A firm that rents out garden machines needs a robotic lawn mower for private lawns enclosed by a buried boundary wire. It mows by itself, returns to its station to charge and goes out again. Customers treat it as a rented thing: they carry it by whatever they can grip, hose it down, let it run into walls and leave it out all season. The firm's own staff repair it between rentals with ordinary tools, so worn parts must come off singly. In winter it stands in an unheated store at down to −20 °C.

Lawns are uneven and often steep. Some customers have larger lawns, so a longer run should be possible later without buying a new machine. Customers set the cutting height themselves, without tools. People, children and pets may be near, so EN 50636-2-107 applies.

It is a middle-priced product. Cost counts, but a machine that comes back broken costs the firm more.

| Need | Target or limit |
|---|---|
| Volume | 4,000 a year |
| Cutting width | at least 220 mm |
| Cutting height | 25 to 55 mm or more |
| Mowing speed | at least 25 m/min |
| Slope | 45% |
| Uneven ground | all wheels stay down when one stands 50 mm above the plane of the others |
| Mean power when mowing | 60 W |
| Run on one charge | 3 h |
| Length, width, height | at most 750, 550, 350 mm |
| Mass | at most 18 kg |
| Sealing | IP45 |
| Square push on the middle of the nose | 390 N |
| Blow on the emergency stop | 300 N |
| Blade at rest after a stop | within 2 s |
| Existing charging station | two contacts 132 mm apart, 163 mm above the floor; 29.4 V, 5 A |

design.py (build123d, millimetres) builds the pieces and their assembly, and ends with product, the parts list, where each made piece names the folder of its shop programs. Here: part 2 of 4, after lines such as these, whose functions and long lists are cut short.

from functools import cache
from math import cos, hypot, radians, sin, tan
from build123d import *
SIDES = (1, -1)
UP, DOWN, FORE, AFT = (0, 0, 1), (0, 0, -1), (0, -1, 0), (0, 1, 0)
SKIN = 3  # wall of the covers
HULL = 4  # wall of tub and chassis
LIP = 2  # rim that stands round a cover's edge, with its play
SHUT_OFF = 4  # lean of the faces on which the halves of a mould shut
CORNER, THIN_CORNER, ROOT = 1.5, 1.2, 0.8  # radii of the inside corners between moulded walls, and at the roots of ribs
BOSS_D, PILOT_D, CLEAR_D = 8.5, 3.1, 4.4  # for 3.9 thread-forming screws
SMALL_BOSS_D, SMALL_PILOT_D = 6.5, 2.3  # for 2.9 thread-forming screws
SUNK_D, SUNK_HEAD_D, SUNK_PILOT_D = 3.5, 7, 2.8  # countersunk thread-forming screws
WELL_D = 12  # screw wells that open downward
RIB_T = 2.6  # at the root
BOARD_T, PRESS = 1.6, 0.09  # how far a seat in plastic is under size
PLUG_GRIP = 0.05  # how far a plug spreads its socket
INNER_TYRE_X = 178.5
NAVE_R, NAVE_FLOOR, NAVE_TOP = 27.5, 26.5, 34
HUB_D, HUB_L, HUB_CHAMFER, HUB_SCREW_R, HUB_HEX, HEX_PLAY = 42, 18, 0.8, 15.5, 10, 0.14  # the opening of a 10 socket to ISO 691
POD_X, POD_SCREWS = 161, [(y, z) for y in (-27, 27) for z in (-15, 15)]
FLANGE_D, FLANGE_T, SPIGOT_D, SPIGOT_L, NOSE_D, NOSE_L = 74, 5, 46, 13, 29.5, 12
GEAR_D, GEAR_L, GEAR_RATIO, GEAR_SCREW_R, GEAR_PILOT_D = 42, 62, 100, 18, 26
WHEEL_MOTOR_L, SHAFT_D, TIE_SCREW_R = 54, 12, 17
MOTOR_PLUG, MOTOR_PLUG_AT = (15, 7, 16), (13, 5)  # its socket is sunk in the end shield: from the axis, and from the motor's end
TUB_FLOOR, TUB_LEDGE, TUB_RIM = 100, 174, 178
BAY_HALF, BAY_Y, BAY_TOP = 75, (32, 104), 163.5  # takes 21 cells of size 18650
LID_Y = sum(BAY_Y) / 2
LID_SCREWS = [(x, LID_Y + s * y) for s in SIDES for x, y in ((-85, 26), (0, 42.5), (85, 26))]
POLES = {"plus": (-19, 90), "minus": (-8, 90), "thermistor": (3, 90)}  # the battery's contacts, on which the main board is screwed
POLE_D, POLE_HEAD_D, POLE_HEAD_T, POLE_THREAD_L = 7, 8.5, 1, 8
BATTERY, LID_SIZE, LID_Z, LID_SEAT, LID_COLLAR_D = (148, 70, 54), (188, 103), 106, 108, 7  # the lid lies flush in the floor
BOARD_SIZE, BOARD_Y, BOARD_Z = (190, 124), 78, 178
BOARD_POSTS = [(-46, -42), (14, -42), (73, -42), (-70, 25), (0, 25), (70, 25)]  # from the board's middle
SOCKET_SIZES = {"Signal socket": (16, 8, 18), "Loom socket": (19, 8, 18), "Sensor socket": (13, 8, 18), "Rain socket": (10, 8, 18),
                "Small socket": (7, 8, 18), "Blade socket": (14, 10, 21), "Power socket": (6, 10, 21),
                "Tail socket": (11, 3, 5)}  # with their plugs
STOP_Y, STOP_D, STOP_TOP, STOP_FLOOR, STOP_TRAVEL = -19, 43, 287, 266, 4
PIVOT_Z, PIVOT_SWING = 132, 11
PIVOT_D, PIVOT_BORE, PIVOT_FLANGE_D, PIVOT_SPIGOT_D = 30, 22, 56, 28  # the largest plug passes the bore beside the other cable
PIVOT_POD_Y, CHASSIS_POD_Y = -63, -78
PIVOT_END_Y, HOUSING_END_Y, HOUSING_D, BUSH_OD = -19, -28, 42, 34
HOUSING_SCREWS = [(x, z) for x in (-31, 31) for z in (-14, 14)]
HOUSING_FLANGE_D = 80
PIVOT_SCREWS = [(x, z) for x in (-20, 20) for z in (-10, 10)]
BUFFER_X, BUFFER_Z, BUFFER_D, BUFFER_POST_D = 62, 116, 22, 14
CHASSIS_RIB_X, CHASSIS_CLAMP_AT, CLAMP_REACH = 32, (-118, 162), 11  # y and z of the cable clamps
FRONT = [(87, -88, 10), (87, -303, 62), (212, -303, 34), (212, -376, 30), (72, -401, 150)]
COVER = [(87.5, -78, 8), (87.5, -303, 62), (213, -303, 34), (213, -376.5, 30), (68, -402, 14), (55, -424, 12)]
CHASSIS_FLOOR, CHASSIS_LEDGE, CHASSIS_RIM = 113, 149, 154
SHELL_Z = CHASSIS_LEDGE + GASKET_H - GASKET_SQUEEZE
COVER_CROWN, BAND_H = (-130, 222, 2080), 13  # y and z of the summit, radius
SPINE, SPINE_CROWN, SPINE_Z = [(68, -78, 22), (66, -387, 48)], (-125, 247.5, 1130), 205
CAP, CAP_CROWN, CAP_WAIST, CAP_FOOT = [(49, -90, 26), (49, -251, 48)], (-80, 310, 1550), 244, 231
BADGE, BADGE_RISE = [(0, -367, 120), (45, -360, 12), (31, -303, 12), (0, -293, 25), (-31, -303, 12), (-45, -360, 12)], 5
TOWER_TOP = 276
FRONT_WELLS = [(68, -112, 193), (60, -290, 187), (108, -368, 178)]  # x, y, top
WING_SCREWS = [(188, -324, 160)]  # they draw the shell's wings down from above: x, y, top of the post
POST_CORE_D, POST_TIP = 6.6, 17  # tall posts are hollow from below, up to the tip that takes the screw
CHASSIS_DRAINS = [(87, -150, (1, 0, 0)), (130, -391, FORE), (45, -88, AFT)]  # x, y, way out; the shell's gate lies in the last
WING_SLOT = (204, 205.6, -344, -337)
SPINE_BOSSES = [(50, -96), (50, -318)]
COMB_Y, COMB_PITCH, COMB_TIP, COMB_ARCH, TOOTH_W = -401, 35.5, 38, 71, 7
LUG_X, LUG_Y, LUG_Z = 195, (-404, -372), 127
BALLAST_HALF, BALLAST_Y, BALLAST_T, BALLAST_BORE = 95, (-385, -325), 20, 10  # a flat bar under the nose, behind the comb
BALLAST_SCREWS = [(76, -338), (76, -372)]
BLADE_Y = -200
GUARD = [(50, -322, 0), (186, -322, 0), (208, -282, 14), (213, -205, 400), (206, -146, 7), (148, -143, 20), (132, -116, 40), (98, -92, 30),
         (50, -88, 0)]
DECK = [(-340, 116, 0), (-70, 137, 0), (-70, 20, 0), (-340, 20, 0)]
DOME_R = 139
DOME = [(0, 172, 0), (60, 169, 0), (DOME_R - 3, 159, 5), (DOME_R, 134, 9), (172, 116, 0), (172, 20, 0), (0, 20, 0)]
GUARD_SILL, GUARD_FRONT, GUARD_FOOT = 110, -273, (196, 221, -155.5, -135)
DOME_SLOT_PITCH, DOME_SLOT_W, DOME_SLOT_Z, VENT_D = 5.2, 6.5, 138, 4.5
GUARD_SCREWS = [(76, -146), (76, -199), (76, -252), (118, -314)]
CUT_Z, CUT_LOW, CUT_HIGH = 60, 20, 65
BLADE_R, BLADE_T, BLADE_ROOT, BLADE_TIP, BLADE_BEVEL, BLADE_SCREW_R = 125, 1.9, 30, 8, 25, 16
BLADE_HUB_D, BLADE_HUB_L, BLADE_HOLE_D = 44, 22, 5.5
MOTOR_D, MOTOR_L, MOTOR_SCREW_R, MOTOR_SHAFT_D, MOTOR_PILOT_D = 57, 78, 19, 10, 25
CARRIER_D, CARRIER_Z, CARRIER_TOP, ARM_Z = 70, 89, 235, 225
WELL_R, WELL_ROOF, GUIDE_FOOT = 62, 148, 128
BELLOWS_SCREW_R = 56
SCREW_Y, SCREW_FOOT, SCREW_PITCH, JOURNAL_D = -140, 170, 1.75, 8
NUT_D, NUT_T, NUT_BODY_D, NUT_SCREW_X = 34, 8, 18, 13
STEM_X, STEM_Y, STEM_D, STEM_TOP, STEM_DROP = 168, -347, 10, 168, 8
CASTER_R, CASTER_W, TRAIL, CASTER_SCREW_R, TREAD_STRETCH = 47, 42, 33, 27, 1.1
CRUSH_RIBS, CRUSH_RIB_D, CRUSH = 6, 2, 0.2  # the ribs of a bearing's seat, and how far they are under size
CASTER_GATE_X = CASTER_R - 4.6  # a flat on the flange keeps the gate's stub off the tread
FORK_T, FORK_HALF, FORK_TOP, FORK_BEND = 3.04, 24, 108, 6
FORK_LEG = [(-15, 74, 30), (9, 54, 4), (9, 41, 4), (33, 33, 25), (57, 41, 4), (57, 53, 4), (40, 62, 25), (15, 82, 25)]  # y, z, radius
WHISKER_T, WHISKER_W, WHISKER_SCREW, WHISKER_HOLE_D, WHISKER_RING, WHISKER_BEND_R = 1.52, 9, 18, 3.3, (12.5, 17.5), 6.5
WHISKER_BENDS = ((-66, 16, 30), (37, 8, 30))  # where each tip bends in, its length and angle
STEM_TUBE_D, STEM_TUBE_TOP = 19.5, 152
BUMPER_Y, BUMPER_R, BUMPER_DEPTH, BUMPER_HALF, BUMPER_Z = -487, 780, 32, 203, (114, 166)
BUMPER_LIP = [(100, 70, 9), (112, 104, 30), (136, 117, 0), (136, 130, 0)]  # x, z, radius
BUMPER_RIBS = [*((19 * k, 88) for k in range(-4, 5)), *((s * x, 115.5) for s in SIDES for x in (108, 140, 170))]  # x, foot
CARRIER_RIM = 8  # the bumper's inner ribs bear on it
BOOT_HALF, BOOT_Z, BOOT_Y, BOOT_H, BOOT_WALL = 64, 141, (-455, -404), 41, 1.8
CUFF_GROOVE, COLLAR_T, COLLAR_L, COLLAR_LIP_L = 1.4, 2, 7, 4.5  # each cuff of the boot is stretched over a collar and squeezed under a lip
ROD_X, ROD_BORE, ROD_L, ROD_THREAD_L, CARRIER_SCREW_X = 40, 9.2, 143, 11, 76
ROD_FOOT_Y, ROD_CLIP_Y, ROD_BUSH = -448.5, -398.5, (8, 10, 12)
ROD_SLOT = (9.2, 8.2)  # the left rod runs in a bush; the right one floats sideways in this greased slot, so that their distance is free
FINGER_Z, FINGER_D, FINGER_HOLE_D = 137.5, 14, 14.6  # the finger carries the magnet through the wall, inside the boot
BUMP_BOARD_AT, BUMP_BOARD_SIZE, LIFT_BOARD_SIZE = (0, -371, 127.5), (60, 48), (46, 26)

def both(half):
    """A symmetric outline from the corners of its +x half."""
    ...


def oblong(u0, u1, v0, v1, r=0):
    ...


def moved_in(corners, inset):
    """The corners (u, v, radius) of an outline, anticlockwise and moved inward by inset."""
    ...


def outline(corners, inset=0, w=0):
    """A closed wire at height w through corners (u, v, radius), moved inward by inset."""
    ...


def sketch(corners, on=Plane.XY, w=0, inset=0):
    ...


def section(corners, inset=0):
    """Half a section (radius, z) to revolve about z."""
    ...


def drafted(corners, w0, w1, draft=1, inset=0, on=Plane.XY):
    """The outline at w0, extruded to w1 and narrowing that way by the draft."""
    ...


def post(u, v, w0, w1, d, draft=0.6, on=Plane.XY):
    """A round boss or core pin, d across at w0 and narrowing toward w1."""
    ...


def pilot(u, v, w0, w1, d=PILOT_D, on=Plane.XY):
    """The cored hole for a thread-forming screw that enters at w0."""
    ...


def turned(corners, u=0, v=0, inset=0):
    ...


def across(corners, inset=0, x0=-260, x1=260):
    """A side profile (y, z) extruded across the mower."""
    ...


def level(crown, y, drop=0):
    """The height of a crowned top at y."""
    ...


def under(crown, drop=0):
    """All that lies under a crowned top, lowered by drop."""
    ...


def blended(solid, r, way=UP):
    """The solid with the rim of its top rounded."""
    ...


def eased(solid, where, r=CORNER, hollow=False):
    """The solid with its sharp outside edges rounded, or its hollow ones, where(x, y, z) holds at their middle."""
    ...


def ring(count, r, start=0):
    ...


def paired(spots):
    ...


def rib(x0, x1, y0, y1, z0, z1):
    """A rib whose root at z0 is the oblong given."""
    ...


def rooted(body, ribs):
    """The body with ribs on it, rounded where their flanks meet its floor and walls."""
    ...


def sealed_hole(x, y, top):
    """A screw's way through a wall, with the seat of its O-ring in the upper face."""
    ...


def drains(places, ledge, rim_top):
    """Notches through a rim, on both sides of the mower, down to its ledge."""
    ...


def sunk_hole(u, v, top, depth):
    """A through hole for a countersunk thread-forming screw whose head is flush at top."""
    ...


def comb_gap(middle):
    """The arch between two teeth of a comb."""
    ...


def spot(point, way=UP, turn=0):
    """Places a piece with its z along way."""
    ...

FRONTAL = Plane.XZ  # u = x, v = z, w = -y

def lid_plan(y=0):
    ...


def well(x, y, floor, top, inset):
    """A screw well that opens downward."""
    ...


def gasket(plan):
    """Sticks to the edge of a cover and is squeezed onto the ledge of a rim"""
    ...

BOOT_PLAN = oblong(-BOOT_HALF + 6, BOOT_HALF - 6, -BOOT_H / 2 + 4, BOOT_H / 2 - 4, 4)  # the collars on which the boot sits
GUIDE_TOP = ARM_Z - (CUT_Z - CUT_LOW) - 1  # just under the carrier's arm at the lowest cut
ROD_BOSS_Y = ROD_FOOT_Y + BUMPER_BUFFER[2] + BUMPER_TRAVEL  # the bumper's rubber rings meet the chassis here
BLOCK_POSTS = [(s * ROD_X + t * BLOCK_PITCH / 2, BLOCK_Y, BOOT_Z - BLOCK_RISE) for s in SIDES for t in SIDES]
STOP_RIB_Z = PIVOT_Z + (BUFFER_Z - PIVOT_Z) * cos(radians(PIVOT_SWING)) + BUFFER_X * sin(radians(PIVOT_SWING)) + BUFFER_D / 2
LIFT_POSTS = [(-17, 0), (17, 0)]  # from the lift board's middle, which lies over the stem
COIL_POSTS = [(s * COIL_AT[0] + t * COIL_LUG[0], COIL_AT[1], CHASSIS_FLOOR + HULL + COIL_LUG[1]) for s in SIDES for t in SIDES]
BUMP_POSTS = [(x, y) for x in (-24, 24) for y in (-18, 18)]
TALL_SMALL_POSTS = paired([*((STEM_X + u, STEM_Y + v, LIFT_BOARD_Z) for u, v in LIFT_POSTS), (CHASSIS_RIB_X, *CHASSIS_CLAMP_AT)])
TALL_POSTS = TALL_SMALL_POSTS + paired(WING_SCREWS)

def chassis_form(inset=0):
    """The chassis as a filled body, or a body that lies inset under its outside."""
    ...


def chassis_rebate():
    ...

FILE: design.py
def front_comb():
    edge = 2.5 * COMB_PITCH + TOOTH_W / 2
    face = both([(edge, COMB_TIP, 0), (edge + 2, 96, 24), (edge + 26, CHASSIS_FLOOR + 6, 0)])
    comb = drafted(oblong(-130, 130, COMB_Y, COMB_Y + 4.2), CHASSIS_FLOOR + 3, COMB_TIP, 0.55) & drafted(face, 380, 420, 0, on=FRONTAL)
    comb = comb & drafted(oblong(-edge - 6, edge + 6, -420, -380), COMB_TIP - 1, 130, -0.6)
    back = across([(COMB_Y + 2, COMB_TIP), (COMB_Y + 4.5, COMB_TIP), (COMB_Y + 9.5, 62), (COMB_Y + 13, CHASSIS_FLOOR + 2),
                   (COMB_Y + 2, CHASSIS_FLOOR + 2)])
    ribs = [rib(x - 1.7, x + 1.7, COMB_Y - 2, COMB_Y + 16, CHASSIS_FLOOR + 2, COMB_TIP) & back for x in ((k - 2.5) * COMB_PITCH for k in range(6))]
    return comb.cut(*(drafted(comb_gap(k * COMB_PITCH), 380, 420, 0, on=FRONTAL) for k in range(-2, 3))).fuse(*ribs)


def lug(s, inset=0):
    """Holds a bumper guide; its slit front leans."""
    front, lean = LUG_Y[0], (CHASSIS_RIM - LUG_Z) * tan(radians(SHUT_OFF))
    return Solid.make_loft([outline(oblong(s * LUG_X - 7.5 + side, s * LUG_X + 7.5 - side, y, LUG_Y[1], 3), inset, z + inset)
                            for side, y, z in ((0, front, CHASSIS_RIM), (0.5, front + lean, LUG_Z))], ruled=True)


def lug_socket(s):
    socket = drafted(oblong(s * LUG_X - 4.7, s * LUG_X + 4.7, LUG_Y[0] + 4, LUG_Y[1], 2), CHASSIS_RIM + 1, LUG_Z + SKIN, 0.6)
    return [blended(socket - drafted(both(FRONT), CHASSIS_RIM + 2, LUG_Z, -0.6, 0.4 - LIP), THIN_CORNER, DOWN),
            drafted(oblong(s * LUG_X - 2.5, s * LUG_X + 2.5, LUG_Y[0] - 1, LUG_Y[0] + 6), CHASSIS_RIM + 1, LUG_Z + SKIN, 0.6)]


def cuff_seat(root):
    """A collar, and round it a lip with a lead-in, which rise from z = root; a cuff of the boot ends at z = 0 in the groove between them."""
    collar, lip = (drafted(BOOT_PLAN, root, tip, 0.6, outside) - drafted(BOOT_PLAN, root, tip, -0.6, outside + COLLAR_T)
                   for outside, tip in ((0, COLLAR_L), (-CUFF_GROOVE - COLLAR_T, COLLAR_LIP_L)))
    return [collar, lip - drafted(BOOT_PLAN, COLLAR_LIP_L - 1, COLLAR_LIP_L + 1, -30, -CUFF_GROOVE)]


def chassis_rear_cores():
    return [post(0, PIVOT_Z, -1 - CHASSIS_POD_Y, 13 - CHASSIS_POD_Y, PIVOT_SPIGOT_D + 0.4, 0.55, FRONTAL),
            *(post(x, PIVOT_Z + z, -1 - CHASSIS_POD_Y, 9 - CHASSIS_POD_Y, 5, 0, FRONTAL) for x, z in PIVOT_SCREWS)]


def chassis_front_cores():
    (u, v), mouth, end = (size / 2 for size in ROD_SLOT), 1 - ROD_BOSS_Y, -0.7 - ROD_CLIP_Y
    return [post(ROD_X, BOOT_Z, mouth, end, ROD_BORE, 0.55, FRONTAL),
            drafted(oblong(-ROD_X - u, -ROD_X + u, BOOT_Z - v, BOOT_Z + v, v - 0.5), end, mouth, -0.55, 0, FRONTAL),
            post(0, FINGER_Z, -BOOT_Y[1] + 1, end, FINGER_HOLE_D, 0.55, FRONTAL)]


# Cored small, then drilled: the seats of the bushes of the left bumper rod and the caster stems; mouth, direction, diameter, depth
CHASSIS_BORES = [((ROD_X, ROD_BOSS_Y, BOOT_Z), AFT, ROD_BUSH[1] - 0.1, ROD_BUSH[2]),
                 *(((s * STEM_X, STEM_Y, STEM_TUBE_TOP), DOWN, STEM_D + 1.9, STEM_TUBE_TOP - CHASSIS_FLOOR + 0.5) for s in SIDES)]


def roll_stop(s):
    """A hollow lug that meets a buffer."""
    plan = oblong(s * (BUFFER_X + 2) - 10, s * (BUFFER_X + 2) + 10, STOP_RIB_Z - 0.2, STOP_RIB_Z + 10.5, 1)
    tip = 3 - PIVOT_POD_Y
    return drafted(plan, 10 - CHASSIS_POD_Y, tip, 0.6, 0, FRONTAL) - drafted(plan, tip - 1, 8 - CHASSIS_POD_Y, 0.6, 2.7, FRONTAL)


def chassis_ribs(s):
    """They tie the pivot's wall to the motor well and to a screw well, and the caster tube to the walls round it"""
    t, top = RIB_T / 2, CHASSIS_LEDGE - 2
    runs = [(CHASSIS_RIB_X - t, CHASSIS_RIB_X + t, -80, -160), (66 - t, 66 + t, -80, -104.3), (STEM_X - t, STEM_X + t, -295, -395),
            (122, 220, STEM_Y - t, STEM_Y + t)]
    return [rib(s * x0, s * x1, y0, y1, CHASSIS_FLOOR, top) & chassis_form(2) for x0, x1, y0, y1 in runs]


def bellows_groove():
    """Takes the upper bead of the bellows"""
    return Pos(0, BLADE_Y, WELL_ROOF) * Solid.revolve(bead_groove(BELLOWS_HEAD), 360, Axis.Z)


def chassis_moulding():
    guide_r, floor, nose = CARRIER_D / 2 + 0.25, CHASSIS_FLOOR + 1, -BOOT_Y[1] - 2
    guide = [(guide_r + 0.25, GUIDE_FOOT), (guide_r + 3.2, GUIDE_FOOT), (guide_r + 3.48, WELL_ROOF, CORNER), (guide_r + 6, WELL_ROOF),
             (guide_r + 6, WELL_ROOF + SKIN), (guide_r + 3.48, WELL_ROOF + SKIN, CORNER), (guide_r + 3.1, GUIDE_TOP),
             (guide_r + 0.9, GUIDE_TOP), (guide_r + 0.38, GUIDE_TOP - 1), (guide_r, WELL_ROOF + 1.5)]
    board_posts = TALL_SMALL_POSTS + COIL_POSTS + [(x, BUMP_BOARD_AT[1] + y, BUMP_BOARD_AT[2]) for x, y in BUMP_POSTS]
    with BuildPart() as chassis:
        add([chassis_form(), front_comb(), *(lug(s) for s in SIDES)])
        add(eased(chassis.part, lambda x, y, z: z < CHASSIS_FLOOR + 0.5 and COMB_Y + 2 < y < COMB_Y + 16, ROOT, hollow=True), mode=Mode.REPLACE)
        add([post(x, y, floor, top, WELL_D + 2 * SKIN + 2 * (top - CHASSIS_FLOOR) * tan(radians(0.55)) - 0.3, 0.55)
             for x, y, top in paired(FRONT_WELLS)])
        # seat of the boot, and guides of the bumper
        add(drafted(both(FRONT), BOOT_Z + BOOT_H / 2 + 4, CHASSIS_RIM - 2, 1, -LIP - 0.1)
            & drafted(oblong(-BOOT_HALF - 2, BOOT_HALF + 2, -420, -399.5), 150, 170, 1))
        add([spot((0, BOOT_Y[1], BOOT_Z), FORE) * wall for wall in cuff_seat(-2)])
        add([post(s * ROD_X, BOOT_Z, nose, w, d, 0.6, FRONTAL) for s in SIDES for w, d in ((-ROD_BOSS_Y, 15.2), (nose + 1.5, 20.4))])
        # seat of the pivot, and the lugs that meet the buffers
        add([post(0, PIVOT_Z, 10 - CHASSIS_POD_Y, -CHASSIS_POD_Y, PIVOT_SPIGOT_D + 6.4, 1, FRONTAL),
             *(post(x, PIVOT_Z + z, 10 - CHASSIS_POD_Y, -CHASSIS_POD_Y, 10, 1, FRONTAL) for x, z in PIVOT_SCREWS)])
        add([roll_stop(s) for s in SIDES])
        add([eased(chassis_form(HULL), lambda x, y, z: z < GUIDE_FOOT), chassis_rebate(), bellows_groove()], mode=Mode.SUBTRACT)
        add(drains(CHASSIS_DRAINS, CHASSIS_LEDGE, CHASSIS_RIM), mode=Mode.SUBTRACT)
        add([well(x, y, CHASSIS_FLOOR, top, 0) for x, y, top in paired(FRONT_WELLS)], mode=Mode.SUBTRACT)
        # guide of the motor carrier, foot bearing of the height screw, caster tubes, bosses
        add(post(0, BLADE_Y, WELL_ROOF - 1, WELL_ROOF + 5, CARRIER_D + 3, 0), mode=Mode.SUBTRACT)
        add([turned(guide, 0, BLADE_Y), post(0, SCREW_Y, floor, SCREW_FOOT, 14.2) - post(0, BLADE_Y, WELL_ROOF + 1, CHASSIS_FLOOR,
                2 * WELL_R + 3, 0)])
        add(rooted(chassis.part, [*chassis_ribs(1), *chassis_ribs(-1)]), mode=Mode.REPLACE)
        add([post(s * STEM_X, STEM_Y, floor, STEM_TUBE_TOP, STEM_TUBE_D) for s in SIDES])
        add([*(post(x, y, floor, z, SMALL_BOSS_D + 0.3) for x, y, z in board_posts),
             *(post(x, y, floor, floor + 16, BOSS_D) for x, y in paired(GUARD_SCREWS + BALLAST_SCREWS)),
             *(post(x, y, floor, z, BOSS_D + 0.3) for x, y, z in BLOCK_POSTS + paired(WING_SCREWS)),
             *(post(x, y, floor, z - POST_TIP + SKIN, POST_CORE_D + 2 * RIB_T) for x, y, z in TALL_POSTS),
             *(post(x, BLADE_Y + y, WELL_ROOF + 1, WELL_ROOF + 12, SMALL_BOSS_D) for x, y in ring(4, BELLOWS_SCREW_R, 45))])
        add([post(0, SCREW_Y, SCREW_FOOT + 1, WELL_ROOF + SKIN + 1, JOURNAL_D + 0.45, 0.55),
             *(post(s * STEM_X, STEM_Y, STEM_TUBE_TOP + 1, CHASSIS_FLOOR - 1, STEM_D + 1.6) for s in SIDES),
             *(pilot(x, y, z + 0.5, z - 12, SMALL_PILOT_D) for x, y, z in board_posts),
             *(pilot(x, y, z + 0.5, z - 14) for x, y, z in BLOCK_POSTS + paired(WING_SCREWS)),
             *(post(x, y, CHASSIS_FLOOR - 1, z - POST_TIP, POST_CORE_D) for x, y, z in TALL_POSTS),
             *(pilot(x, y, CHASSIS_FLOOR - 0.5, floor + 13.5) for x, y in paired(GUARD_SCREWS + BALLAST_SCREWS)),
             *(pilot(x, BLADE_Y + y, WELL_ROOF - 0.5, WELL_ROOF + 10, SMALL_PILOT_D) for x, y in ring(4, BELLOWS_SCREW_R, 45)),
             *(sealed_hole(*at) for at in paired(FRONT_WELLS)),
             *(post(s * LUG_X, LUG_Y[0] + 11, LUG_Z - 1, LUG_Z + SKIN + 1, CLEAR_D, 0) for s in SIDES)], mode=Mode.SUBTRACT)
        add([*lug_socket(1), *lug_socket(-1), *chassis_rear_cores(), *chassis_front_cores()], mode=Mode.SUBTRACT)
    return chassis.part


def make_front_chassis():
    with BuildPart() as chassis:
        add(chassis_moulding())
        add([spot(at, way) * turned([(0, 0), (d / 2, 0), (d / 2, depth), (0, depth + 0.3 * d)]) for at, way, d, depth in CHASSIS_BORES],
            mode=Mode.SUBTRACT)
    return chassis.part


def make_front_gasket():
    return gasket(FRONT)


def cap_inset(z):
    return (z - CAP_WAIST) * tan(radians(2.5))


@cache
def shell_form(inset=0):
    """The sealed upper half of the front body, with the tower in which the blade motor rises."""
    plinth = drafted(both(CAP), 190, CAP_FOOT - inset, 1, inset + 0.2)
    deck = under(COVER_CROWN, BAND_H + 0.4 + inset).fuse(plinth)
    form = drafted(both(FRONT), SHELL_Z - inset, 240, 1.5, inset) & (deck if inset else eased(deck, lambda x, y, z: abs(x) < 60, hollow=True))
    tower = blended(drafted(both(CAP), 190, TOWER_TOP - inset, 1.5, inset + 2.6), 5 - inset)
    cups = [post(x, y, top + SKIN - inset, 225, BOSS_D + 1.5 + 2 * inset, -1) for x, y, top in paired(FRONT_WELLS + WING_SCREWS)]
    return form.fuse(tower).cut(*cups)


def make_front_shell():
    sleeve_foot = TOWER_TOP - 22  # the O-ring of the height screw runs in this sleeve
    with BuildPart() as shell:
        add(shell_form())
        add(eased(shell_form(SKIN), lambda x, y, z: 180 < z < 220), mode=Mode.SUBTRACT)
        add(post(0, SCREW_Y, TOWER_TOP - 1, sleeve_foot, 19))
        add([post(0, SCREW_Y, sleeve_foot - 1, TOWER_TOP - SKIN, 13.7), post(0, SCREW_Y, TOWER_TOP + 1, TOWER_TOP - SKIN - 1, JOURNAL_D + 0.25, 0)],
            mode=Mode.SUBTRACT)
        add([*(post(x, y, top - 1, top + SKIN + 1, CLEAR_D, 0) for x, y, top in paired(FRONT_WELLS)),
             *(sealed_hole(x, y, top + SKIN) for x, y, top in paired(WING_SCREWS))], mode=Mode.SUBTRACT)
    return shell.part


def cover_form(inset=0):
    return blended(drafted(both(COVER), 180, 230, 1.5, inset - 0.5) & under(COVER_CROWN, inset), max(3.5 - inset, CORNER))


def spine_seat(y):
    """The height of the pad on the cover on which a boss of the spine stands."""
    return round(level(COVER_CROWN, y) + 0.7, 1)


def make_front_cover():
    with BuildPart() as cover:
        add(cover_form())
        add([cover_form(SKIN), under(COVER_CROWN, BAND_H)], mode=Mode.SUBTRACT)
        add(drafted(both(COVER), 180, 230, 0, 4.5) - drafted(both(COVER), 180, 230, 0, 5.7) - under(COVER_CROWN, 0.6),
            mode=Mode.SUBTRACT)  # groove round the top
        add([drafted(both(CAP), 200, 230, 0, -0.4), *(drafted(oblong(s * WING_SLOT[0], s * WING_SLOT[1], *WING_SLOT[2:]), 205, 220, 0) for s in SIDES)],
            mode=Mode.SUBTRACT)
        for x, y, top in paired(FRONT_WELLS):
            add(post(x, y, top + SKIN, 230, BOSS_D - 0.7, -0.6) & under(COVER_CROWN, SKIN / 2))
            add(pilot(x, y, top, 230) & under(COVER_CROWN, SKIN), mode=Mode.SUBTRACT)
        add([post(x, y, spine_seat(y), spine_seat(y) - 4.4, 9, 0) for x, y in paired(SPINE_BOSSES)])
        add([post(x, y, spine_seat(y) + 1, spine_seat(y) - 6, CLEAR_D, 0) for x, y in paired(SPINE_BOSSES)], mode=Mode.SUBTRACT)
    return cover.part


def spine_form(inset=0):
    form = blended(drafted(both(SPINE), SPINE_Z - 10, 255, 7, inset - 1.2) & under(SPINE_CROWN, inset), 4 - inset)
    plinth = drafted(BADGE, SPINE_Z + 5, 250, 7, inset - 2) & under(SPINE_CROWN, inset - BADGE_RISE)
    return form.fuse(blended(plinth, 2.5 - inset))


def make_spine():
    with BuildPart() as spine:
        add(spine_form())
        add([spine_form(SKIN), under(COVER_CROWN, -0.3)], mode=Mode.SUBTRACT)
        add(drafted(both(CAP), 225, 260, 0, -0.6), mode=Mode.SUBTRACT)
        for x, y in paired(SPINE_BOSSES):
            add(post(x, y, spine_seat(y), 260, BOSS_D - 1, -0.6) & under(SPINE_CROWN, SKIN / 2))
            add(pilot(x, y, spine_seat(y) - 1, 260) & under(SPINE_CROWN, SKIN - 0.6), mode=Mode.SUBTRACT)
    return spine.part


def make_badge():
    with BuildPart() as badge:
        add(drafted(BADGE, 210, 260, 0, 4.5) & under(SPINE_CROWN, -BADGE_RISE - 1.7))
        add(under(SPINE_CROWN, -BADGE_RISE - 0.1), mode=Mode.SUBTRACT)
    return badge.part


def cap_form(inset=0):
    return blended(drafted(both(CAP), CAP_FOOT - inset, 315, 2.5, inset + cap_inset(CAP_FOOT - inset)) & under(CAP_CROWN, inset), 4 - inset)


CAP_BARB_Y = -160  # the cap comes off when its sides are squeezed here


def make_motor_cap():
    """A land over each barb centres the cap in the spine."""
    catch, side = level(SPINE_CROWN, CAP_BARB_Y - 6, SKIN) - 0.3, CAP[0][0]
    with BuildPart() as cap:
        add(cap_form())
        for s in SIDES:
            barb = [(s * (side + out), z) for out, z in ((-1, CAP_FOOT), (0.5, CAP_FOOT), (1.5, CAP_FOOT + 3), (1.35, catch), (0.42, catch),
                    (0.38, catch + 2.6), (-1, catch + 2.6))]
            add(drafted(barb, -CAP_BARB_Y - 7, -CAP_BARB_Y + 7, 0, on=FRONTAL)
                & drafted(oblong(-60, 60, CAP_BARB_Y - 6, CAP_BARB_Y + 6), CAP_FOOT - 1, 250, 1))
        add(cap_form(2.5), mode=Mode.SUBTRACT)
    return cap.part


# ---------------------------------------------------------------- blade guards


def clear_of_chassis(x, y, gap):
    """Whether a vent at x, y stays clear of the chassis' side and of its hollow corner."""
    side, wing, r = FRONT[1]
    return x > side + gap and y > wing + gap and (y > wing + r or x > side + r or hypot(x - side - r, y - wing - r) < r - gap)


@cache
def guard_form(inset=0):
    """Deck and dome as a filled body, or a body that lies inset under them; inside, the deck's rim is rounded."""
    plan, dome = drafted(GUARD, COMB_TIP - inset, 180, 4, inset - 6), turned([(r - inset * (r == 0), z, e) for r, z, e in DOME], 0, BLADE_Y, inset)
    deck = blended(plan & across(DECK, inset, 0), CORNER * (inset == SKIN))
    return deck.fuse(plan & dome).cut(drafted(both(FRONT), 185, 25, 1, -LIP - 1.1 - inset))


def guard_openings():
    """What is open under the sill."""
    return [across([(-340, 20, 0), (GUARD_FRONT + 2, 20, 0), (GUARD_FRONT - 2, GUARD_SILL, 20), (-340, GUARD_SILL, 0)], 0, 30),
            drafted([(30, 20, 0), (152, 20, 0), (148, GUARD_SILL, 16), (30, GUARD_SILL, 0)], 60, 345, 0, on=FRONTAL)]


def guard_gaps():
    """What is open between the teeth."""
    return [*(across(comb_gap(BLADE_Y - 5 + k * COMB_PITCH), 0, 195, 230) for k in (-1, 0, 1)), drafted(comb_gap(180), 125, 152, 0, on=FRONTAL)]


def dome_slots():
    slot = drafted(oblong(DOME_R - 8, DOME_R + 4, -DOME_SLOT_W / 2, DOME_SLOT_W / 2, 2), DOME_SLOT_Z, 170, -1)
    turns = [k * DOME_SLOT_PITCH for k in range(-9, 10)]
    return [Pos(0, BLADE_Y) * Rot(0, 0, a) * slot
            for a in turns if clear_of_chassis((DOME_R - 6) * cos(radians(a)), BLADE_Y + (DOME_R - 6) * sin(radians(a)), 7.5) and a < 40]


def vents():
    on_dome = [(r * cos(a), BLADE_Y + r * sin(a)) for n, r in enumerate(range(DOME_R - 13, 95, -7))
               for a in (radians((k + n % 2 / 2) * 4) for k in range(-12, 11))]
    rows = ((202, -264, 11), (194, -270, 10), (186, -278, 9), (178, -283, 8), (170, -288, 7), (162, -288, 3))  # x, first y, count
    on_deck = [(x, y + 9.5 * k) for x, y, count in rows for k in range(count)]
    return [post(x, y, 114, 170, VENT_D, 0) for x, y in on_dome + on_deck if clear_of_chassis(x, y, 8.5)]


def guard_tabs():
    """A flange under the chassis' side, and a tab under its wing"""
    (x, rear), _, (_, front), (u, v) = GUARD_SCREWS
    plans = [oblong(x - 9, x + 18, front - 9, rear + 9, 4), oblong(u - 9, u + 18, v - 9, v + 28, 4)]
    cove = blended(drafted(both(FRONT), 185, CHASSIS_FLOOR, 1, -LIP - 1.15), CORNER, DOWN)
    return [(drafted(plan, GUARD_SILL, CHASSIS_FLOOR + CORNER + 0.5, 0) & drafted(both(FRONT), 100, 120, 0, -3.5)) - cove for plan in plans]


def guard_ribs():
    """They back the two free teeth"""
    back = drafted([(213.5, COMB_TIP), (206.5, 66), (205.5, 135), (225, 135), (225, COMB_TIP)], 150, 250, 0, on=FRONTAL) & guard_form(1)
    return [rib(200, 226, y - 1.7, y + 1.7, 132, COMB_TIP) & back for y in (BLADE_Y - 5 + s * COMB_PITCH / 2 for s in SIDES)]


@cache
def make_left_guard():
    with BuildPart() as guard:
        add([guard_form(), drafted(oblong(*GUARD_FOOT, 3), COMB_TIP, COMB_TIP + 4.4, 2)])
        add(guard_form(SKIN), mode=Mode.SUBTRACT)
        add([*guard_openings(), *guard_gaps()], mode=Mode.SUBTRACT)
        add([*guard_tabs(), *guard_ribs()])
        add([*dome_slots(), *vents(), *(post(x, y, GUARD_SILL - 1, CHASSIS_FLOOR + 1, CLEAR_D, 0) for x, y in GUARD_SCREWS)], mode=Mode.SUBTRACT)
    return guard.part

def make_right_guard():
    left = make_left_guard()
    with BuildPart() as guard:
        add(left)
        mirror(about=Plane.YZ, mode=Mode.REPLACE)
    return guard.part


def make_nose_ballast():
    """Keeps the nose down on a climb. Its underside is z = 0, and its screws are sunk in it."""
    with BuildPart() as ballast:
        extrude(sketch(oblong(-BALLAST_HALF, BALLAST_HALF, *BALLAST_Y, 8)), BALLAST_T)
        chamfer(ballast.edges().group_by(Axis.Z)[0], 1)
        add([post(x, y, -1, top, d, 0) for x, y in paired(BALLAST_SCREWS)
             for top, d in ((BALLAST_T + 1, CLEAR_D), (BALLAST_T - SKIN, BALLAST_BORE))], mode=Mode.SUBTRACT)
    return ballast.part


# ---------------------------------------------------------------- bumper


def behind(depth, lean=0):
    """All that lies behind the bumper's curved face, set back by depth; lean sets it further back downward."""
    r, top = BUMPER_R - depth, BUMPER_Z[0]
    arc = Solid.revolve(section([(r - 150, 30), (r - lean * (top - 30), 30), (r + lean * (200 - top), 200), (r - 150, 200)]), 44, Axis.Z)
    return Pos(0, BUMPER_Y + BUMPER_R) * Rot(0, 0, -112) * arc


@cache
def bumper_form(inset=0):
    bar = blended(drafted(oblong(-BUMPER_HALF, BUMPER_HALF, *BUMPER_Z, 9), 420, 495, 1, inset, FRONTAL) & behind(inset), 7 - inset, FORE)
    lip = drafted(both(BUMPER_LIP), 420, 495, 1, inset - 0.5, FRONTAL) & behind(8 + inset, 0.22)
    return bar.fuse(blended(lip, 4 - inset, FORE))


def make_bumper_bar():
    carrier = drafted(oblong(-95, 95, 80, 180), SKIN + CARRIER_RIM - BOOT_Y[0], 420, 0, on=FRONTAL)
    room = bumper_form(SKIN / 2) - behind(BUMPER_DEPTH - 4) - carrier
    with BuildPart() as bar:
        add(bumper_form())
        add([bumper_form(SKIN), behind(BUMPER_DEPTH)], mode=Mode.SUBTRACT)
        add([drafted(oblong(x - 1, x + 1, foot, BUMPER_Z[1] - 1.5), 490, 430, 0.55, -0.3, FRONTAL) & room for x, foot in BUMPER_RIBS])
        for s in SIDES:
            add(post(s * CARRIER_SCREW_X, BOOT_Z, SKIN - BOOT_Y[0], 495, BOSS_D - 0.5, -0.6, FRONTAL) & behind(1.5))
            add(pilot(s * CARRIER_SCREW_X, BOOT_Z, -BOOT_Y[0], 495, on=FRONTAL) & behind(SKIN), mode=Mode.SUBTRACT)
    return bar.part


def make_bumper_guide():
    """Two hollow blocks and a tongue, which carries an end of the bar and backs it in a hard knock; the origin is the foot of its screw boss."""
    h, reach = CHASSIS_RIM - LUG_Z - SKIN, LUG_Y[0] + 11 + 441.5
    blocks = [oblong(-4.3, 4.3, *ends, 1) for ends in ((-22.4, -11.8), (-33, -23.6))]
    with BuildPart() as guide:
        add([drafted(oblong(-2.1, 2.1, -13, 0), h, 0, 0.6), blended(post(0, 0, h, 0, 8.8), THIN_CORNER, DOWN),
             drafted(oblong(-2.2, 2.2, -reach, -12.5, 1), h, -2.5, 0.6)])
        add([drafted(plan, h, -2.5, 0.6) for plan in blocks])
        add([pilot(0, 0, -1, h - 2.5), *(drafted(plan, -3, h - 2.5, 0.6, 2.3) for plan in blocks)], mode=Mode.SUBTRACT)
    return guide.part


def boot_form(inset=0):
    """Pleats between two cuffs, along z from the chassis forward; the cuffs are drawn as moulded, before they are stretched."""
    long = BOOT_Y[1] - BOOT_Y[0]
    steps = [(-inset, -0.9), (6.5, -0.9), *((6.5 + (long - 13) * k / 6, -6.5 if k % 2 else 1) for k in range(1, 6)), (long - 6.5, -0.9),
             (long + inset, -0.9)]
    return Solid.make_loft([outline(BOOT_PLAN, out + inset, w) for w, out in steps], ruled=True)


def make_boot():
    with BuildPart() as boot:
        add(boot_form())
        add(boot_form(BOOT_WALL), mode=Mode.SUBTRACT)
    return boot.part


# ---------------------------------------------------------------- casters

FORK_KNEE = FORK_TOP - FORK_T - FORK_BEND  # where the legs' bends end
FORK_HOLES = [(TRAIL, 5.3), (TRAIL - WHISKER_SCREW, 3), (TRAIL + WHISKER_SCREW, 3)]  # y, diameter


def make_caster_fork():
    w, outer = FORK_LEG[-1][0], FORK_HALF + FORK_T
    bow = both([(outer, FORK_KNEE - 1, 0), (outer, FORK_TOP, FORK_BEND + FORK_T)])
    with BuildPart() as fork:
        extrude(sketch(bow, FRONTAL), w, both=True)
        extrude(sketch(both([(FORK_HALF, 0, 0), (FORK_HALF, FORK_TOP - FORK_T, FORK_BEND)]), FRONTAL), w, both=True, mode=Mode.SUBTRACT)
        add([across([(-w, FORK_KNEE, 0), *FORK_LEG, (w, FORK_KNEE, 0)], 0, s * FORK_HALF, s * outer) for s in SIDES])
        add([post(0, 0, FORK_KNEE, FORK_TOP + 1, STEM_D + 0.2, 0), *(post(y, CASTER_R, -40, 40, d, 0, Plane.YZ) for y, d in FORK_HOLES)],
            mode=Mode.SUBTRACT)
    return fork.part


def make_whisker():
    """Lies along x with its tips bent toward -z."""
    (front, long, a), (back, short, b) = WHISKER_BENDS
    tips = [Vector(front - long * cos(radians(a)), -long * sin(radians(a))), Vector(back + short * cos(radians(b)), -short * sin(radians(b)))]
    out = [Vector(-sin(radians(a)), cos(radians(a))) * WHISKER_T, Vector(sin(radians(b)), cos(radians(b))) * WHISKER_T]
    side = [(tips[0].X, tips[0].Y, 0), (front, 0, WHISKER_BEND_R), (back, 0, WHISKER_BEND_R), (tips[1].X, tips[1].Y, 0),
            ((tips[1] + out[1]).X, (tips[1] + out[1]).Y, 0),
            (back + WHISKER_T * tan(radians(b / 2)), WHISKER_T, WHISKER_BEND_R + WHISKER_T),
            (front - WHISKER_T * tan(radians(a / 2)), WHISKER_T, WHISKER_BEND_R + WHISKER_T), ((tips[0] + out[0]).X, (tips[0] + out[0]).Y, 0)]
    with BuildPart() as whisker:
        extrude(sketch(side, FRONTAL), WHISKER_W / 2, both=True)
        extrude(sketch(WHISKER_EYE), WHISKER_T)
        Hole(WHISKER_RING[0])
        with GridLocations(2 * WHISKER_SCREW, 0, 2, 1):
            Hole(WHISKER_HOLE_D / 2)
    return whisker.part


WHISKER_EYE = [(x * s, y * s, r) for s in SIDES
               for x, y, r in ((27, WHISKER_W / 2, 0), (19, WHISKER_W / 2, 5), (11, WHISKER_RING[1], 16), (-11, WHISKER_RING[1], 16),
                               (-19, WHISKER_W / 2, 5), (-27, WHISKER_W / 2, 0))]


def make_caster_half():
    face, seat = CASTER_W / 2, CASTER_R - 6
    with BuildPart() as half:
        revolve(section([(8, face), (seat + 2, face, 1), (seat + 2, face - SKIN), (seat, face - SKIN), (seat - 0.2, 0), (seat - 2.6, 0),
                         (seat - 2.9, face - SKIN, 1),
                         (14, face - SKIN, 1), (13.7, 0), (11.3, 0), (11.12, face - SKIN), (8, face - SKIN)]), Axis.Z)
        crush_rib = [(0, face - 1), (CRUSH_RIB_D / 2, face - 1), (CRUSH_RIB_D / 2, face - SKIN - 7), (0.4, face - SKIN - 9), (0, face - SKIN - 9)]
        add([turned(crush_rib, x, y) for x, y in ring(CRUSH_RIBS, (22 - CRUSH + CRUSH_RIB_D) / 2)])
        add([post(x, y, face - 1, 0, 8) for x, y in ring(6, CASTER_SCREW_R, 30)])
        add([sunk_hole(x, y, face, face + 1) for x, y in ring(3, CASTER_SCREW_R, 30)], mode=Mode.SUBTRACT)
        add([post(x, y, -0.5, face - SKIN, SUNK_PILOT_D + 0.1, 0.5) for x, y in ring(3, CASTER_SCREW_R, 90)], mode=Mode.SUBTRACT)
        add(drafted(oblong(CASTER_GATE_X, CASTER_R, -10, 10), 0, face, 0), mode=Mode.SUBTRACT)
    return half.part


def make_caster_tread():
    face, seat = CASTER_W / 2, CASTER_R - 6
    half = [(seat - TREAD_STRETCH, face - SKIN, 0), (seat + 2.1, face - SKIN, 0), (seat + 2.1, face - 0.5, 0), (CASTER_R - 1.6, face - 0.5, 1.5)]
    with BuildPart() as tread:
        revolve(section([*half, (CASTER_R, 6, 60), (CASTER_R, -6, 60), *((r, -z, e) for r, z, e in reversed(half))]), Axis.Z)
    return tread.part


# ---------------------------------------------------------------- wheel drives, pivot and battery

ORING_Z, ORING_GROOVE, ORING_DEPTH = -7, 2.7, 1.5  # for a cord of 2
SEAL_GROOVE = 1.15  # depth of a face groove for a cord of 1.5
PILOT_L, FLANGE_BORE, WHEEL_BEARING_D = 2.5, 21, 24
FLANGE_SEAT = FLANGE_T + NOSE_L - 11  # floor of the seat of bearing 6901 and seal
HOUSING_L, PIVOT_L = HOUSING_END_Y - PIVOT_POD_Y, PIVOT_END_Y - CHASSIS_POD_Y
BUSH_L, BUSH_FLANGE = 20, 2
CLIP_AT, CLIP_GROOVE, CLIP_ROOT_D = HOUSING_END_Y + BUSH_FLANGE + 2.1 - CHASSIS_POD_Y, 1.6, 26.6  # for circlip DIN 471 28 x 1.5


def groove(r, z, width=ORING_GROOVE, depth=ORING_DEPTH):
    """A groove in a shaft of radius r, from z upward."""
    return section([(r - depth, z), (r + 1, z), (r + 1, z + width), (r - depth, z + width)])


def make_motor_flange():
    spigot, nose, top, seat, bore = SPIGOT_D / 2, NOSE_D / 2, FLANGE_T + NOSE_L, WHEEL_BEARING_D / 2, FLANGE_BORE / 2
    with BuildPart() as flange:
        revolve(section([(GEAR_PILOT_D / 2 + 0.02, -SPIGOT_L), (spigot - 0.8, -SPIGOT_L), (spigot, 0.8 - SPIGOT_L), (spigot, 0), (FLANGE_D / 2, 0),
                         (FLANGE_D / 2, FLANGE_T), (nose, FLANGE_T), (nose, top),
                         (seat + 0.5, top), (seat, top - 0.5), (seat, FLANGE_SEAT), (bore, FLANGE_SEAT), (bore, PILOT_L - SPIGOT_L),
                         (GEAR_PILOT_D / 2 + 0.02, PILOT_L - SPIGOT_L)]), Axis.Z)
        revolve(groove(spigot, ORING_Z), Axis.Z, mode=Mode.SUBTRACT)
        with PolarLocations(GEAR_SCREW_R, 4):
            Hole(1.7)
        with Locations(*POD_SCREWS):
            Hole(2.25)
    return flange.part


def make_gearbox():
    """Three planetary stages; the face that bears on the flange lies at z = 0."""
    with BuildPart() as box:
        revolve(section([(6.05, 2), (GEAR_PILOT_D / 2, 2), (GEAR_PILOT_D / 2, 0), (GEAR_D / 2, 0), (GEAR_D / 2, -GEAR_L), (3, -GEAR_L),
                         (3, 8 - GEAR_L), (18, 8 - GEAR_L), (18, -14), (6.05, -14)]), Axis.Z)
        add([*(post(x, y, 0, -10, 3, 0) for x, y in ring(4, GEAR_SCREW_R)),
             *(post(x, y, -GEAR_L, 7.5 - GEAR_L, 3, 0) for x, y in ring(4, TIE_SCREW_R, 45))], mode=Mode.SUBTRACT)
    return box.part


SHAFT_SHOULDER = INNER_TYRE_X + NAVE_FLOOR - HUB_L - (POD_X - SPIGOT_L)
SHAFT_END = SHAFT_SHOULDER + HUB_L - 0.3  # short of the hub's face, so that the wheel screw clamps the hub and its play doesn't knock


def make_gearbox_output():
    """The planet carriers with the output shaft, whose hexagon end is tapped M6 and takes the wheel screw's load."""
    with BuildPart() as shaft:
        revolve(section([(0, SHAFT_SHOULDER), (SHAFT_D / 2, SHAFT_SHOULDER), (SHAFT_D / 2, -14.1), (17.5, -14.1), (17.5, 8.1 - GEAR_L),
                         (5, 8.1 - GEAR_L), (5, 20 - GEAR_L), (0, 20 - GEAR_L)]), Axis.Z)
        with BuildSketch(Plane.XY.offset(SHAFT_SHOULDER)):
            RegularPolygon(HUB_HEX / 2, 6, major_radius=False)
            Circle(HUB_HEX * 0.55, mode=Mode.INTERSECT)
        extrude(amount=SHAFT_END - SHAFT_SHOULDER)
        add(post(0, 0, SHAFT_END, SHAFT_SHOULDER, 6, 0), mode=Mode.SUBTRACT)
    return shaft.part


def make_sun_pinion():
    return sleeve(5, 9, 10)


def motor_case(d, long, shaft_d):
    """A motor's end shields and wound stator, from its face at z = 0 backward."""
    r, room = d / 2, d * 0.29
    return section([(shaft_d / 2 + 0.05, 0), (r, 0), (r, -6), (r - 0.4, -6), (r - 0.4, 9 - long), (r, 9 - long), (r, -long, 1.5), (0, -long),
                    (0, 10 - long), (room, 10 - long), (room, -12), (shaft_d / 2 + 0.05, -12)])


MOTOR_SOCKET = spot((0, MOTOR_PLUG_AT[0], MOTOR_PLUG_AT[1] - WHEEL_MOTOR_L), AFT)


def make_motor_plug():
    with BuildPart() as plug:
        Box(MOTOR_PLUG[0], MOTOR_PLUG[1] + PLUG_GRIP, MOTOR_PLUG[2], align=(Align.CENTER, Align.CENTER, Align.MIN))
    return plug.part


def make_wheel_motor():
    """Nothing stands out of its case, so that it passes the tub's bore; its lead is plugged in afterwards."""
    with BuildPart() as motor:
        revolve(motor_case(GEAR_D, WHEEL_MOTOR_L, 5), Axis.Z)
        with PolarLocations(TIE_SCREW_R, 4, 45):
            Hole(1.7)
        with Locations(MOTOR_SOCKET):
            Box(*MOTOR_PLUG, align=(Align.CENTER, Align.CENTER, Align.MIN), mode=Mode.SUBTRACT)
    return motor.part


def make_wheel_motor_rotor():
    with BuildPart() as rotor:
        revolve(section([(0, 19), (2.5, 19), (2.5, -12.1), (GEAR_D * 0.28, -12.1), (GEAR_D * 0.28, 10.1 - WHEEL_MOTOR_L),
                         (0, 10.1 - WHEEL_MOTOR_L)]), Axis.Z)
    return rotor.part


def make_pivot_housing():
    """z points forward from the face that bears on the tub."""
    r, bore = HOUSING_D / 2, BUSH_OD / 2
    with BuildPart() as housing:
        revolve(section([(bore + 0.5, -HOUSING_L), (r - 0.8, -HOUSING_L), (r, 0.8 - HOUSING_L), (r, 0), (HOUSING_FLANGE_D / 2, 0),
                         (HOUSING_FLANGE_D / 2, FLANGE_T), (bore + 0.5, FLANGE_T), (bore, FLANGE_T - 0.5), (bore, 0.5 - HOUSING_L)]), Axis.Z)
        revolve(groove(r, ORING_Z), Axis.Z, mode=Mode.SUBTRACT)
        with Locations(*HOUSING_SCREWS):
            Hole(2.25)
    return housing.part


PIVOT_SHOULDER = PIVOT_POD_Y - FLANGE_T - BUSH_FLANGE - 0.05 - CHASSIS_POD_Y
PIVOT_SHOULDER_D, PIVOT_SPIGOT_L = 33.5, 11
SHAFT_PLAY = 0.25  # the bushes close by 0.09 when they are pressed in, and by 0.12 more at -20 C
PIVOT_TIP_D, PIVOT_TIP = 28, CLIP_AT - 2.3  # the tip is stepped down, so that the seal passes the circlip's groove without touching it
SEAL_LEAD_IN = 2.8  # from the tip to the journal at 17 degrees, to ISO 3601-2, edges polished


def make_pivot_tube():
    """z points backward from the face that bears on the chassis."""
    r, spigot, bore, shoulder = (PIVOT_D - SHAFT_PLAY) / 2, PIVOT_SPIGOT_D / 2, PIVOT_BORE / 2, PIVOT_SHOULDER_D / 2
    tip = PIVOT_TIP_D / 2
    with BuildPart() as tube:
        revolve(section([(bore, -PIVOT_SPIGOT_L), (spigot - 0.8, -PIVOT_SPIGOT_L), (spigot, 0.8 - PIVOT_SPIGOT_L), (spigot, 0),
                         (PIVOT_FLANGE_D / 2, 0), (PIVOT_FLANGE_D / 2, FLANGE_T),
                         (shoulder, FLANGE_T), (shoulder, PIVOT_SHOULDER), (r, PIVOT_SHOULDER), (r, PIVOT_TIP - SEAL_LEAD_IN), (tip, PIVOT_TIP),
                         (tip, PIVOT_L - 0.5), (tip - 0.5, PIVOT_L), (bore, PIVOT_L)]), Axis.Z)
        revolve(groove(spigot, ORING_Z), Axis.Z, mode=Mode.SUBTRACT)
        revolve(groove(tip, CLIP_AT, CLIP_GROOVE, tip - CLIP_ROOT_D / 2), Axis.Z, mode=Mode.SUBTRACT)
        with Locations(*((x, y, FLANGE_T) for x, y in PIVOT_SCREWS)):
            CounterSinkHole(2.25, 4.5, FLANGE_T + 1, 90)
    return tube.part


def make_pivot_buffer():
    bore = BUFFER_POST_D / 2 - 0.45
    with BuildPart() as buffer:
        revolve(section([(bore, 0), (BUFFER_D / 2, 0), (BUFFER_D / 2, 20, 1.5), (bore, 20)]), Axis.Z)
    return buffer.part


def make_battery():
    """Twenty-one cells of size 18650 in a case, with their protection board."""
    with BuildPart() as pack:
        Box(*BATTERY, align=(Align.CENTER, Align.CENTER, Align.MAX))
        fillet(pack.edges().filter_by(Axis.Z), 6)
        fillet(pack.edges().group_by(Axis.Z)[-1], 2)
        with GridLocations(19, 0, 7, 1):
            add(Pos(0, 0, -BATTERY[2] / 2) * Box(1.5, BATTERY[1] + 2, 40, mode=Mode.PRIVATE) - Pos(0, 0, -BATTERY[2] / 2) * Box(2, BATTERY[1] - 2,
                    42, mode=Mode.PRIVATE), mode=Mode.SUBTRACT)
    return pack.part


def make_battery_contact():
    """The battery presses its head into the roof of the bay; its top is tapped M3 for the main board."""
    r, top = POLE_D / 2, BOARD_Z - BAY_TOP
    with BuildPart() as contact:
        revolve(section([(0, 0), (POLE_HEAD_D / 2, 0), (POLE_HEAD_D / 2, POLE_HEAD_T), (r, POLE_HEAD_T), (r, 4), (r - 0.3, 5), (r - 0.3, top),
                         (1.5, top), (1.5, top - POLE_THREAD_L), (0, top - POLE_THREAD_L)]), Axis.Z)
    return contact.part


def make_battery_lid():
    """Its top is z = 0; ribs stiffen the underside, and collars round the screws set the gasket's squeeze."""
    w, d, ribs = LID_SIZE[0] / 2, LID_SIZE[1] / 2, (-62, -22, 22, 62)
    with BuildPart() as lid:
        add([drafted(lid_plan(), 0, TUB_FLOOR - LID_Z, 1), *(post(x, y - LID_Y, -1, LID_SEAT - LID_Z, LID_COLLAR_D) for x, y in LID_SCREWS)])
        add([drafted(oblong(a + 1.2, b - 1.2, -d + 2.6, d - 2.6, 4), -9, -SKIN, 1) for a, b in zip((1.4 - w, *ribs), (*ribs, w - 1.4))],
            mode=Mode.SUBTRACT)
        add([post(x, y - LID_Y, SKIN, -SKIN - 1, CLEAR_D, 0) for x, y in LID_SCREWS], mode=Mode.SUBTRACT)
    return lid.part


# Closed-cell foam, squeezed by a third
LID_GASKET = (moved_in(lid_plan(), THIN_CORNER - 0.5), oblong(-BAY_HALF - 0.5, BAY_HALF + 0.5, BAY_Y[0] - LID_Y - 0.5, BAY_Y[1] - LID_Y + 0.5, 4))
LID_GASKET_T, LID_GASKET_HOLE_D, PAD, PAD_T = 3, LID_COLLAR_D, oblong(-50, 50, -20, 20, 5), 5


def make_lid_gasket():
    with BuildPart() as part:
        extrude(sketch(LID_GASKET[0]), LID_GASKET_T)
        extrude(sketch(LID_GASKET[1]), LID_GASKET_T, mode=Mode.SUBTRACT)
        with Locations(*((x, y - LID_Y) for x, y in LID_SCREWS)):
            Hole(LID_GASKET_HOLE_D / 2)
    return part.part


def make_battery_pad():
    with BuildPart() as pad:
        extrude(sketch(PAD), PAD_T)
    return pad.part


BOARD_POLES, BOARD_CORNER = {name: (x, y - BOARD_Y) for name, (x, y) in POLES.items()}, 3


def board(size, screws):
    with BuildPart() as part:
        with BuildSketch():
            RectangleRounded(*size, BOARD_CORNER)
            with Locations(*screws):
                Circle(1.6, mode=Mode.SUBTRACT)
        extrude(amount=BOARD_T)
    return part.part


def make_main_board():
    return board(BOARD_SIZE, [*BOARD_POSTS, *BOARD_POLES.values()])


def make_bump_board():
    return board(BUMP_BOARD_SIZE, BUMP_POSTS)


def make_lift_board():
    return board(LIFT_BOARD_SIZE, LIFT_POSTS)


def make_socket(kind):
    """A keyed header with its latching plug."""
    w, d, h = SOCKET_SIZES[kind]
    with BuildPart() as socket:
        Box(w, d, h * 0.55, align=(Align.CENTER, Align.CENTER, Align.MIN))
        Box(w - 1.5, d - 1.5, h, align=(Align.CENTER, Align.CENTER, Align.MIN))
        with Locations((0, d / 2, h * 0.6)):
            Box(3.5, 3, h * 0.55)
    return socket.part


def make_stop_switch():
    """Its shoulder bears under the cover at z = 0, with an O-ring."""
    with BuildPart() as switch:
        revolve(section([(0, -22), (9, -22), (9, 0), (8, 0), (8, -SEAL_GROOVE), (6, -SEAL_GROOVE), (6, 10.5), (3.05, 10.5), (3.05, 7), (4.1, 7),
                         (4.1, 4.5 - STOP_TRAVEL), (0, 4.5 - STOP_TRAVEL)]), Axis.Z)
    return switch.part


def make_stop_plunger():
    with BuildPart() as plunger:
        revolve(section([(0, 5), (4, 5), (4, 7), (3, 7), (3, STOP_TOP - STOP_FLOOR), (0, STOP_TOP - STOP_FLOOR)]), Axis.Z)
    return plunger.part


STOP_SPRING = dict(wire=1.3, outer=26, active_coils=3, free_length=26, fitted_length=STOP_TOP - SKIN - STOP_FLOOR)
BUMPER_SPRING = dict(wire=1.2, outer=18.4, active_coils=12, free_length=70, fitted_length=BOOT_Y[1] + 0.5 - BOOT_Y[0])


def make_stop_spring():
    return sleeve(STOP_SPRING["outer"] - 2 * STOP_SPRING["wire"], STOP_SPRING["outer"], STOP_SPRING["fitted_length"])


def make_bumper_spring():
    return sleeve(BUMPER_SPRING["outer"] - 2 * BUMPER_SPRING["wire"], BUMPER_SPRING["outer"], BUMPER_SPRING["fitted_length"])


# ---------------------------------------------------------------- cutter

ARM_REACH = SCREW_Y - BLADE_Y
MOTOR_Z = CARRIER_Z + HULL
HUB_Z = CUT_Z + BLADE_T
MOTOR_SEAL_D = 50
SHIELD_D, SHIELD_T, SHIELD_PAD_D, SHIELD_BOSS, SHIELD_BORE = 100, 4.5, 45.6, (24.6, 29, 11), 13  # the boss: bore, outside, depth
BELLOWS_T, BELLOWS_R, BELLOWS_FOLDS, BELLOWS_SQUEEZE = 1.5, (40, 49), 7, 0.3  # 138 of wall for the 99 that the lowest cut asks
BELLOWS_FOOT, BELLOWS_HEAD, BELLOWS_BEAD = (28, 30.2), (49.8, 52), 1.2  # radii of its two beads, and their height


def bead_groove(radii):
    """The section of a groove for a bead of the bellows, in a face at z = 0 that looks down."""
    inner, outer = radii
    return section([(inner - 0.3, -1), (outer + 0.3, -1), (outer + 0.2, BELLOWS_BEAD + 0.1), (inner - 0.2, BELLOWS_BEAD + 0.1)])


def carrier_room(inset=0):
    """The inside of the cup and of the arm's channel, or a body that lies inset into their walls."""
    return [post(0, 0, CARRIER_TOP + 1, MOTOR_Z - inset, CARRIER_D - 2 * (2.8 - inset), 0.55),
            drafted(oblong(-18, 18, 0, ARM_REACH + 18, 17), ARM_Z + SKIN - inset, CARRIER_TOP + 1, -1, -inset)]


def make_motor_carrier():
    """A cup on the blade's axis; its arm hangs from the height nut."""
    with BuildPart() as carrier:
        revolve(section([(0, CARRIER_Z), (CARRIER_D / 2 - 1, CARRIER_Z), (CARRIER_D / 2, CARRIER_Z + 1), (CARRIER_D / 2, CARRIER_TOP),
                         (0, CARRIER_TOP)]), Axis.Z)
        extrude(sketch(oblong(-21, 21, 0, ARM_REACH + 21, 20), w=ARM_Z), CARRIER_TOP - ARM_Z)
        add(eased(carrier.part, lambda x, y, z: z > MOTOR_Z, THIN_CORNER, hollow=True), mode=Mode.REPLACE)
        add([blended(room, THIN_CORNER, DOWN) for room in carrier_room()], mode=Mode.SUBTRACT)
        revolve(section(oblong(MOTOR_SEAL_D / 2 - 0.3, MOTOR_SEAL_D / 2 + 1.8, MOTOR_Z - SEAL_GROOVE, MOTOR_Z + 1)), Axis.Z, mode=Mode.SUBTRACT)
        revolve(Pos(0, 0, CARRIER_Z) * bead_groove(BELLOWS_FOOT), Axis.Z, mode=Mode.SUBTRACT)
        add(post(0, 0, CARRIER_Z - 1, MOTOR_Z + 1, SHIELD_PAD_D + 0.3, -0.6), mode=Mode.SUBTRACT)
        add([post(x, ARM_REACH, ARM_Z - 1, ARM_Z + SKIN + 1, d, 0) for x, d in ((0, NUT_BODY_D + 0.3), (NUT_SCREW_X, 3.3), (-NUT_SCREW_X, 3.3))],
            mode=Mode.SUBTRACT)
    return carrier.part


def make_blade_motor():
    """Its face is z = 0 and looks along +z."""
    with BuildPart() as motor:
        revolve(motor_case(MOTOR_D, MOTOR_L, MOTOR_SHAFT_D + 2), Axis.Z)
        revolve(section(oblong(MOTOR_SHAFT_D / 2 + 1.05, MOTOR_PILOT_D / 2, 0, 2)), Axis.Z)
        add([post(x, y, 0, -11, 4, 0) for x, y in ring(4, MOTOR_SCREW_R, 45)], mode=Mode.SUBTRACT)
    return motor.part


ROTOR_SHOULDER, ROTOR_END = MOTOR_Z - HUB_Z - BLADE_HUB_L, MOTOR_Z - CUT_Z - 0.5


def make_blade_motor_rotor():
    r = MOTOR_SHAFT_D / 2
    with BuildPart() as rotor:
        revolve(section([(0, ROTOR_END), (r, ROTOR_END), (r, ROTOR_SHOULDER), (r + 1, ROTOR_SHOULDER), (r + 1, -12.1), (MOTOR_D * 0.28, -12.1),
                         (MOTOR_D * 0.28, 10.1 - MOTOR_L), (0, 10.1 - MOTOR_L)]), Axis.Z)
        add([drafted(oblong(r - 0.5, r + 1, -5, 5), ROTOR_SHOULDER + 4, ROTOR_END + 1, 0), post(0, 0, ROTOR_END, ROTOR_END - 13, 5, 0)],
            mode=Mode.SUBTRACT)
    return rotor.part


HUB_FLANGE, HUB_NECK_D, HUB_BORE, SET_SCREW_Z, BLADE_BORE = 8, 23, MOTOR_SHAFT_D + 0.02, 12, 16


def make_blade_hub():
    bore, neck = HUB_BORE / 2, HUB_NECK_D / 2
    with BuildPart() as hub:
        revolve(section([(bore, -BLADE_T), (BLADE_BORE / 2, -BLADE_T), (BLADE_BORE / 2, 0), (BLADE_HUB_D / 2, 0), (BLADE_HUB_D / 2, HUB_FLANGE),
                         (neck, HUB_FLANGE), (neck, BLADE_HUB_L - 0.5), (neck - 0.5, BLADE_HUB_L), (bore, BLADE_HUB_L)]), Axis.Z)
        with PolarLocations(BLADE_SCREW_R, 4, 45):
            Hole(2.5)
        add(post(0, SET_SCREW_Z, 0, 13, 5, 0, Plane.YZ), mode=Mode.SUBTRACT)
    return hub.part


BLADE_TIP_X = (BLADE_R**2 - BLADE_TIP**2) ** 0.5
BLADE = [(x * cos(a) - y * sin(a), x * sin(a) + y * cos(a), r) for a in map(radians, (0, 90, 180, 270))
         for x, y, r in ((BLADE_TIP_X, -BLADE_TIP, 0), (BLADE_TIP_X, BLADE_TIP, 0), (BLADE_ROOT, BLADE_ROOT, 10))]
BLADE_EDGE_L, BLADE_LAND = 75, 0.3


def blade_edges():
    """The ground stretch of each leading edge, out to beyond the tip; the blade turns clockwise from above."""
    tips = [(Vector(*BLADE[k][:2]), Vector(*BLADE[k - 1][:2])) for k in range(0, 12, 3)]
    return [(tip + (root - tip).normalized() * BLADE_EDGE_L, tip - (root - tip).normalized() * 5) for tip, root in tips]


def make_blade():
    slope = tan(radians(BLADE_BEVEL))
    with BuildPart() as blade:
        extrude(sketch(BLADE), BLADE_T)
        Hole(BLADE_BORE / 2 + 0.1)
        with PolarLocations(BLADE_SCREW_R, 4, 45):
            Hole(BLADE_HOLE_D / 2)
        for start, end in blade_edges():
            on = Plane(start, x_dir=Vector(UP).cross(end - start), z_dir=end - start)
            extrude(sketch([(-1, BLADE_LAND - slope), (6, BLADE_LAND + 6 * slope), (-1, BLADE_LAND + 6 * slope)], on), (end - start).length,
                    on.z_dir, mode=Mode.SUBTRACT)
    return blade.part


def bellows_room():
    """Half a section of all that lies inside the middle of the bellows' wall, between the middles of its two flanges."""
    low, high, (near, far) = CARRIER_Z - BELLOWS_T / 2, WELL_ROOF - BELLOWS_T / 2, BELLOWS_R
    pitch = (high - low) / (2 * BELLOWS_FOLDS)
    folds = [(near + BELLOWS_T / 2 if k % 2 else far - BELLOWS_T / 2, low + (k + j) * pitch, pitch / 2 - 0.1)
             for k in range(2 * BELLOWS_FOLDS) for j in (0, 1)]
    return [(2, low, 0), *folds, (far + 10, high, 0), (far + 10, high + 10, 0), (2, high + 10, 0)]
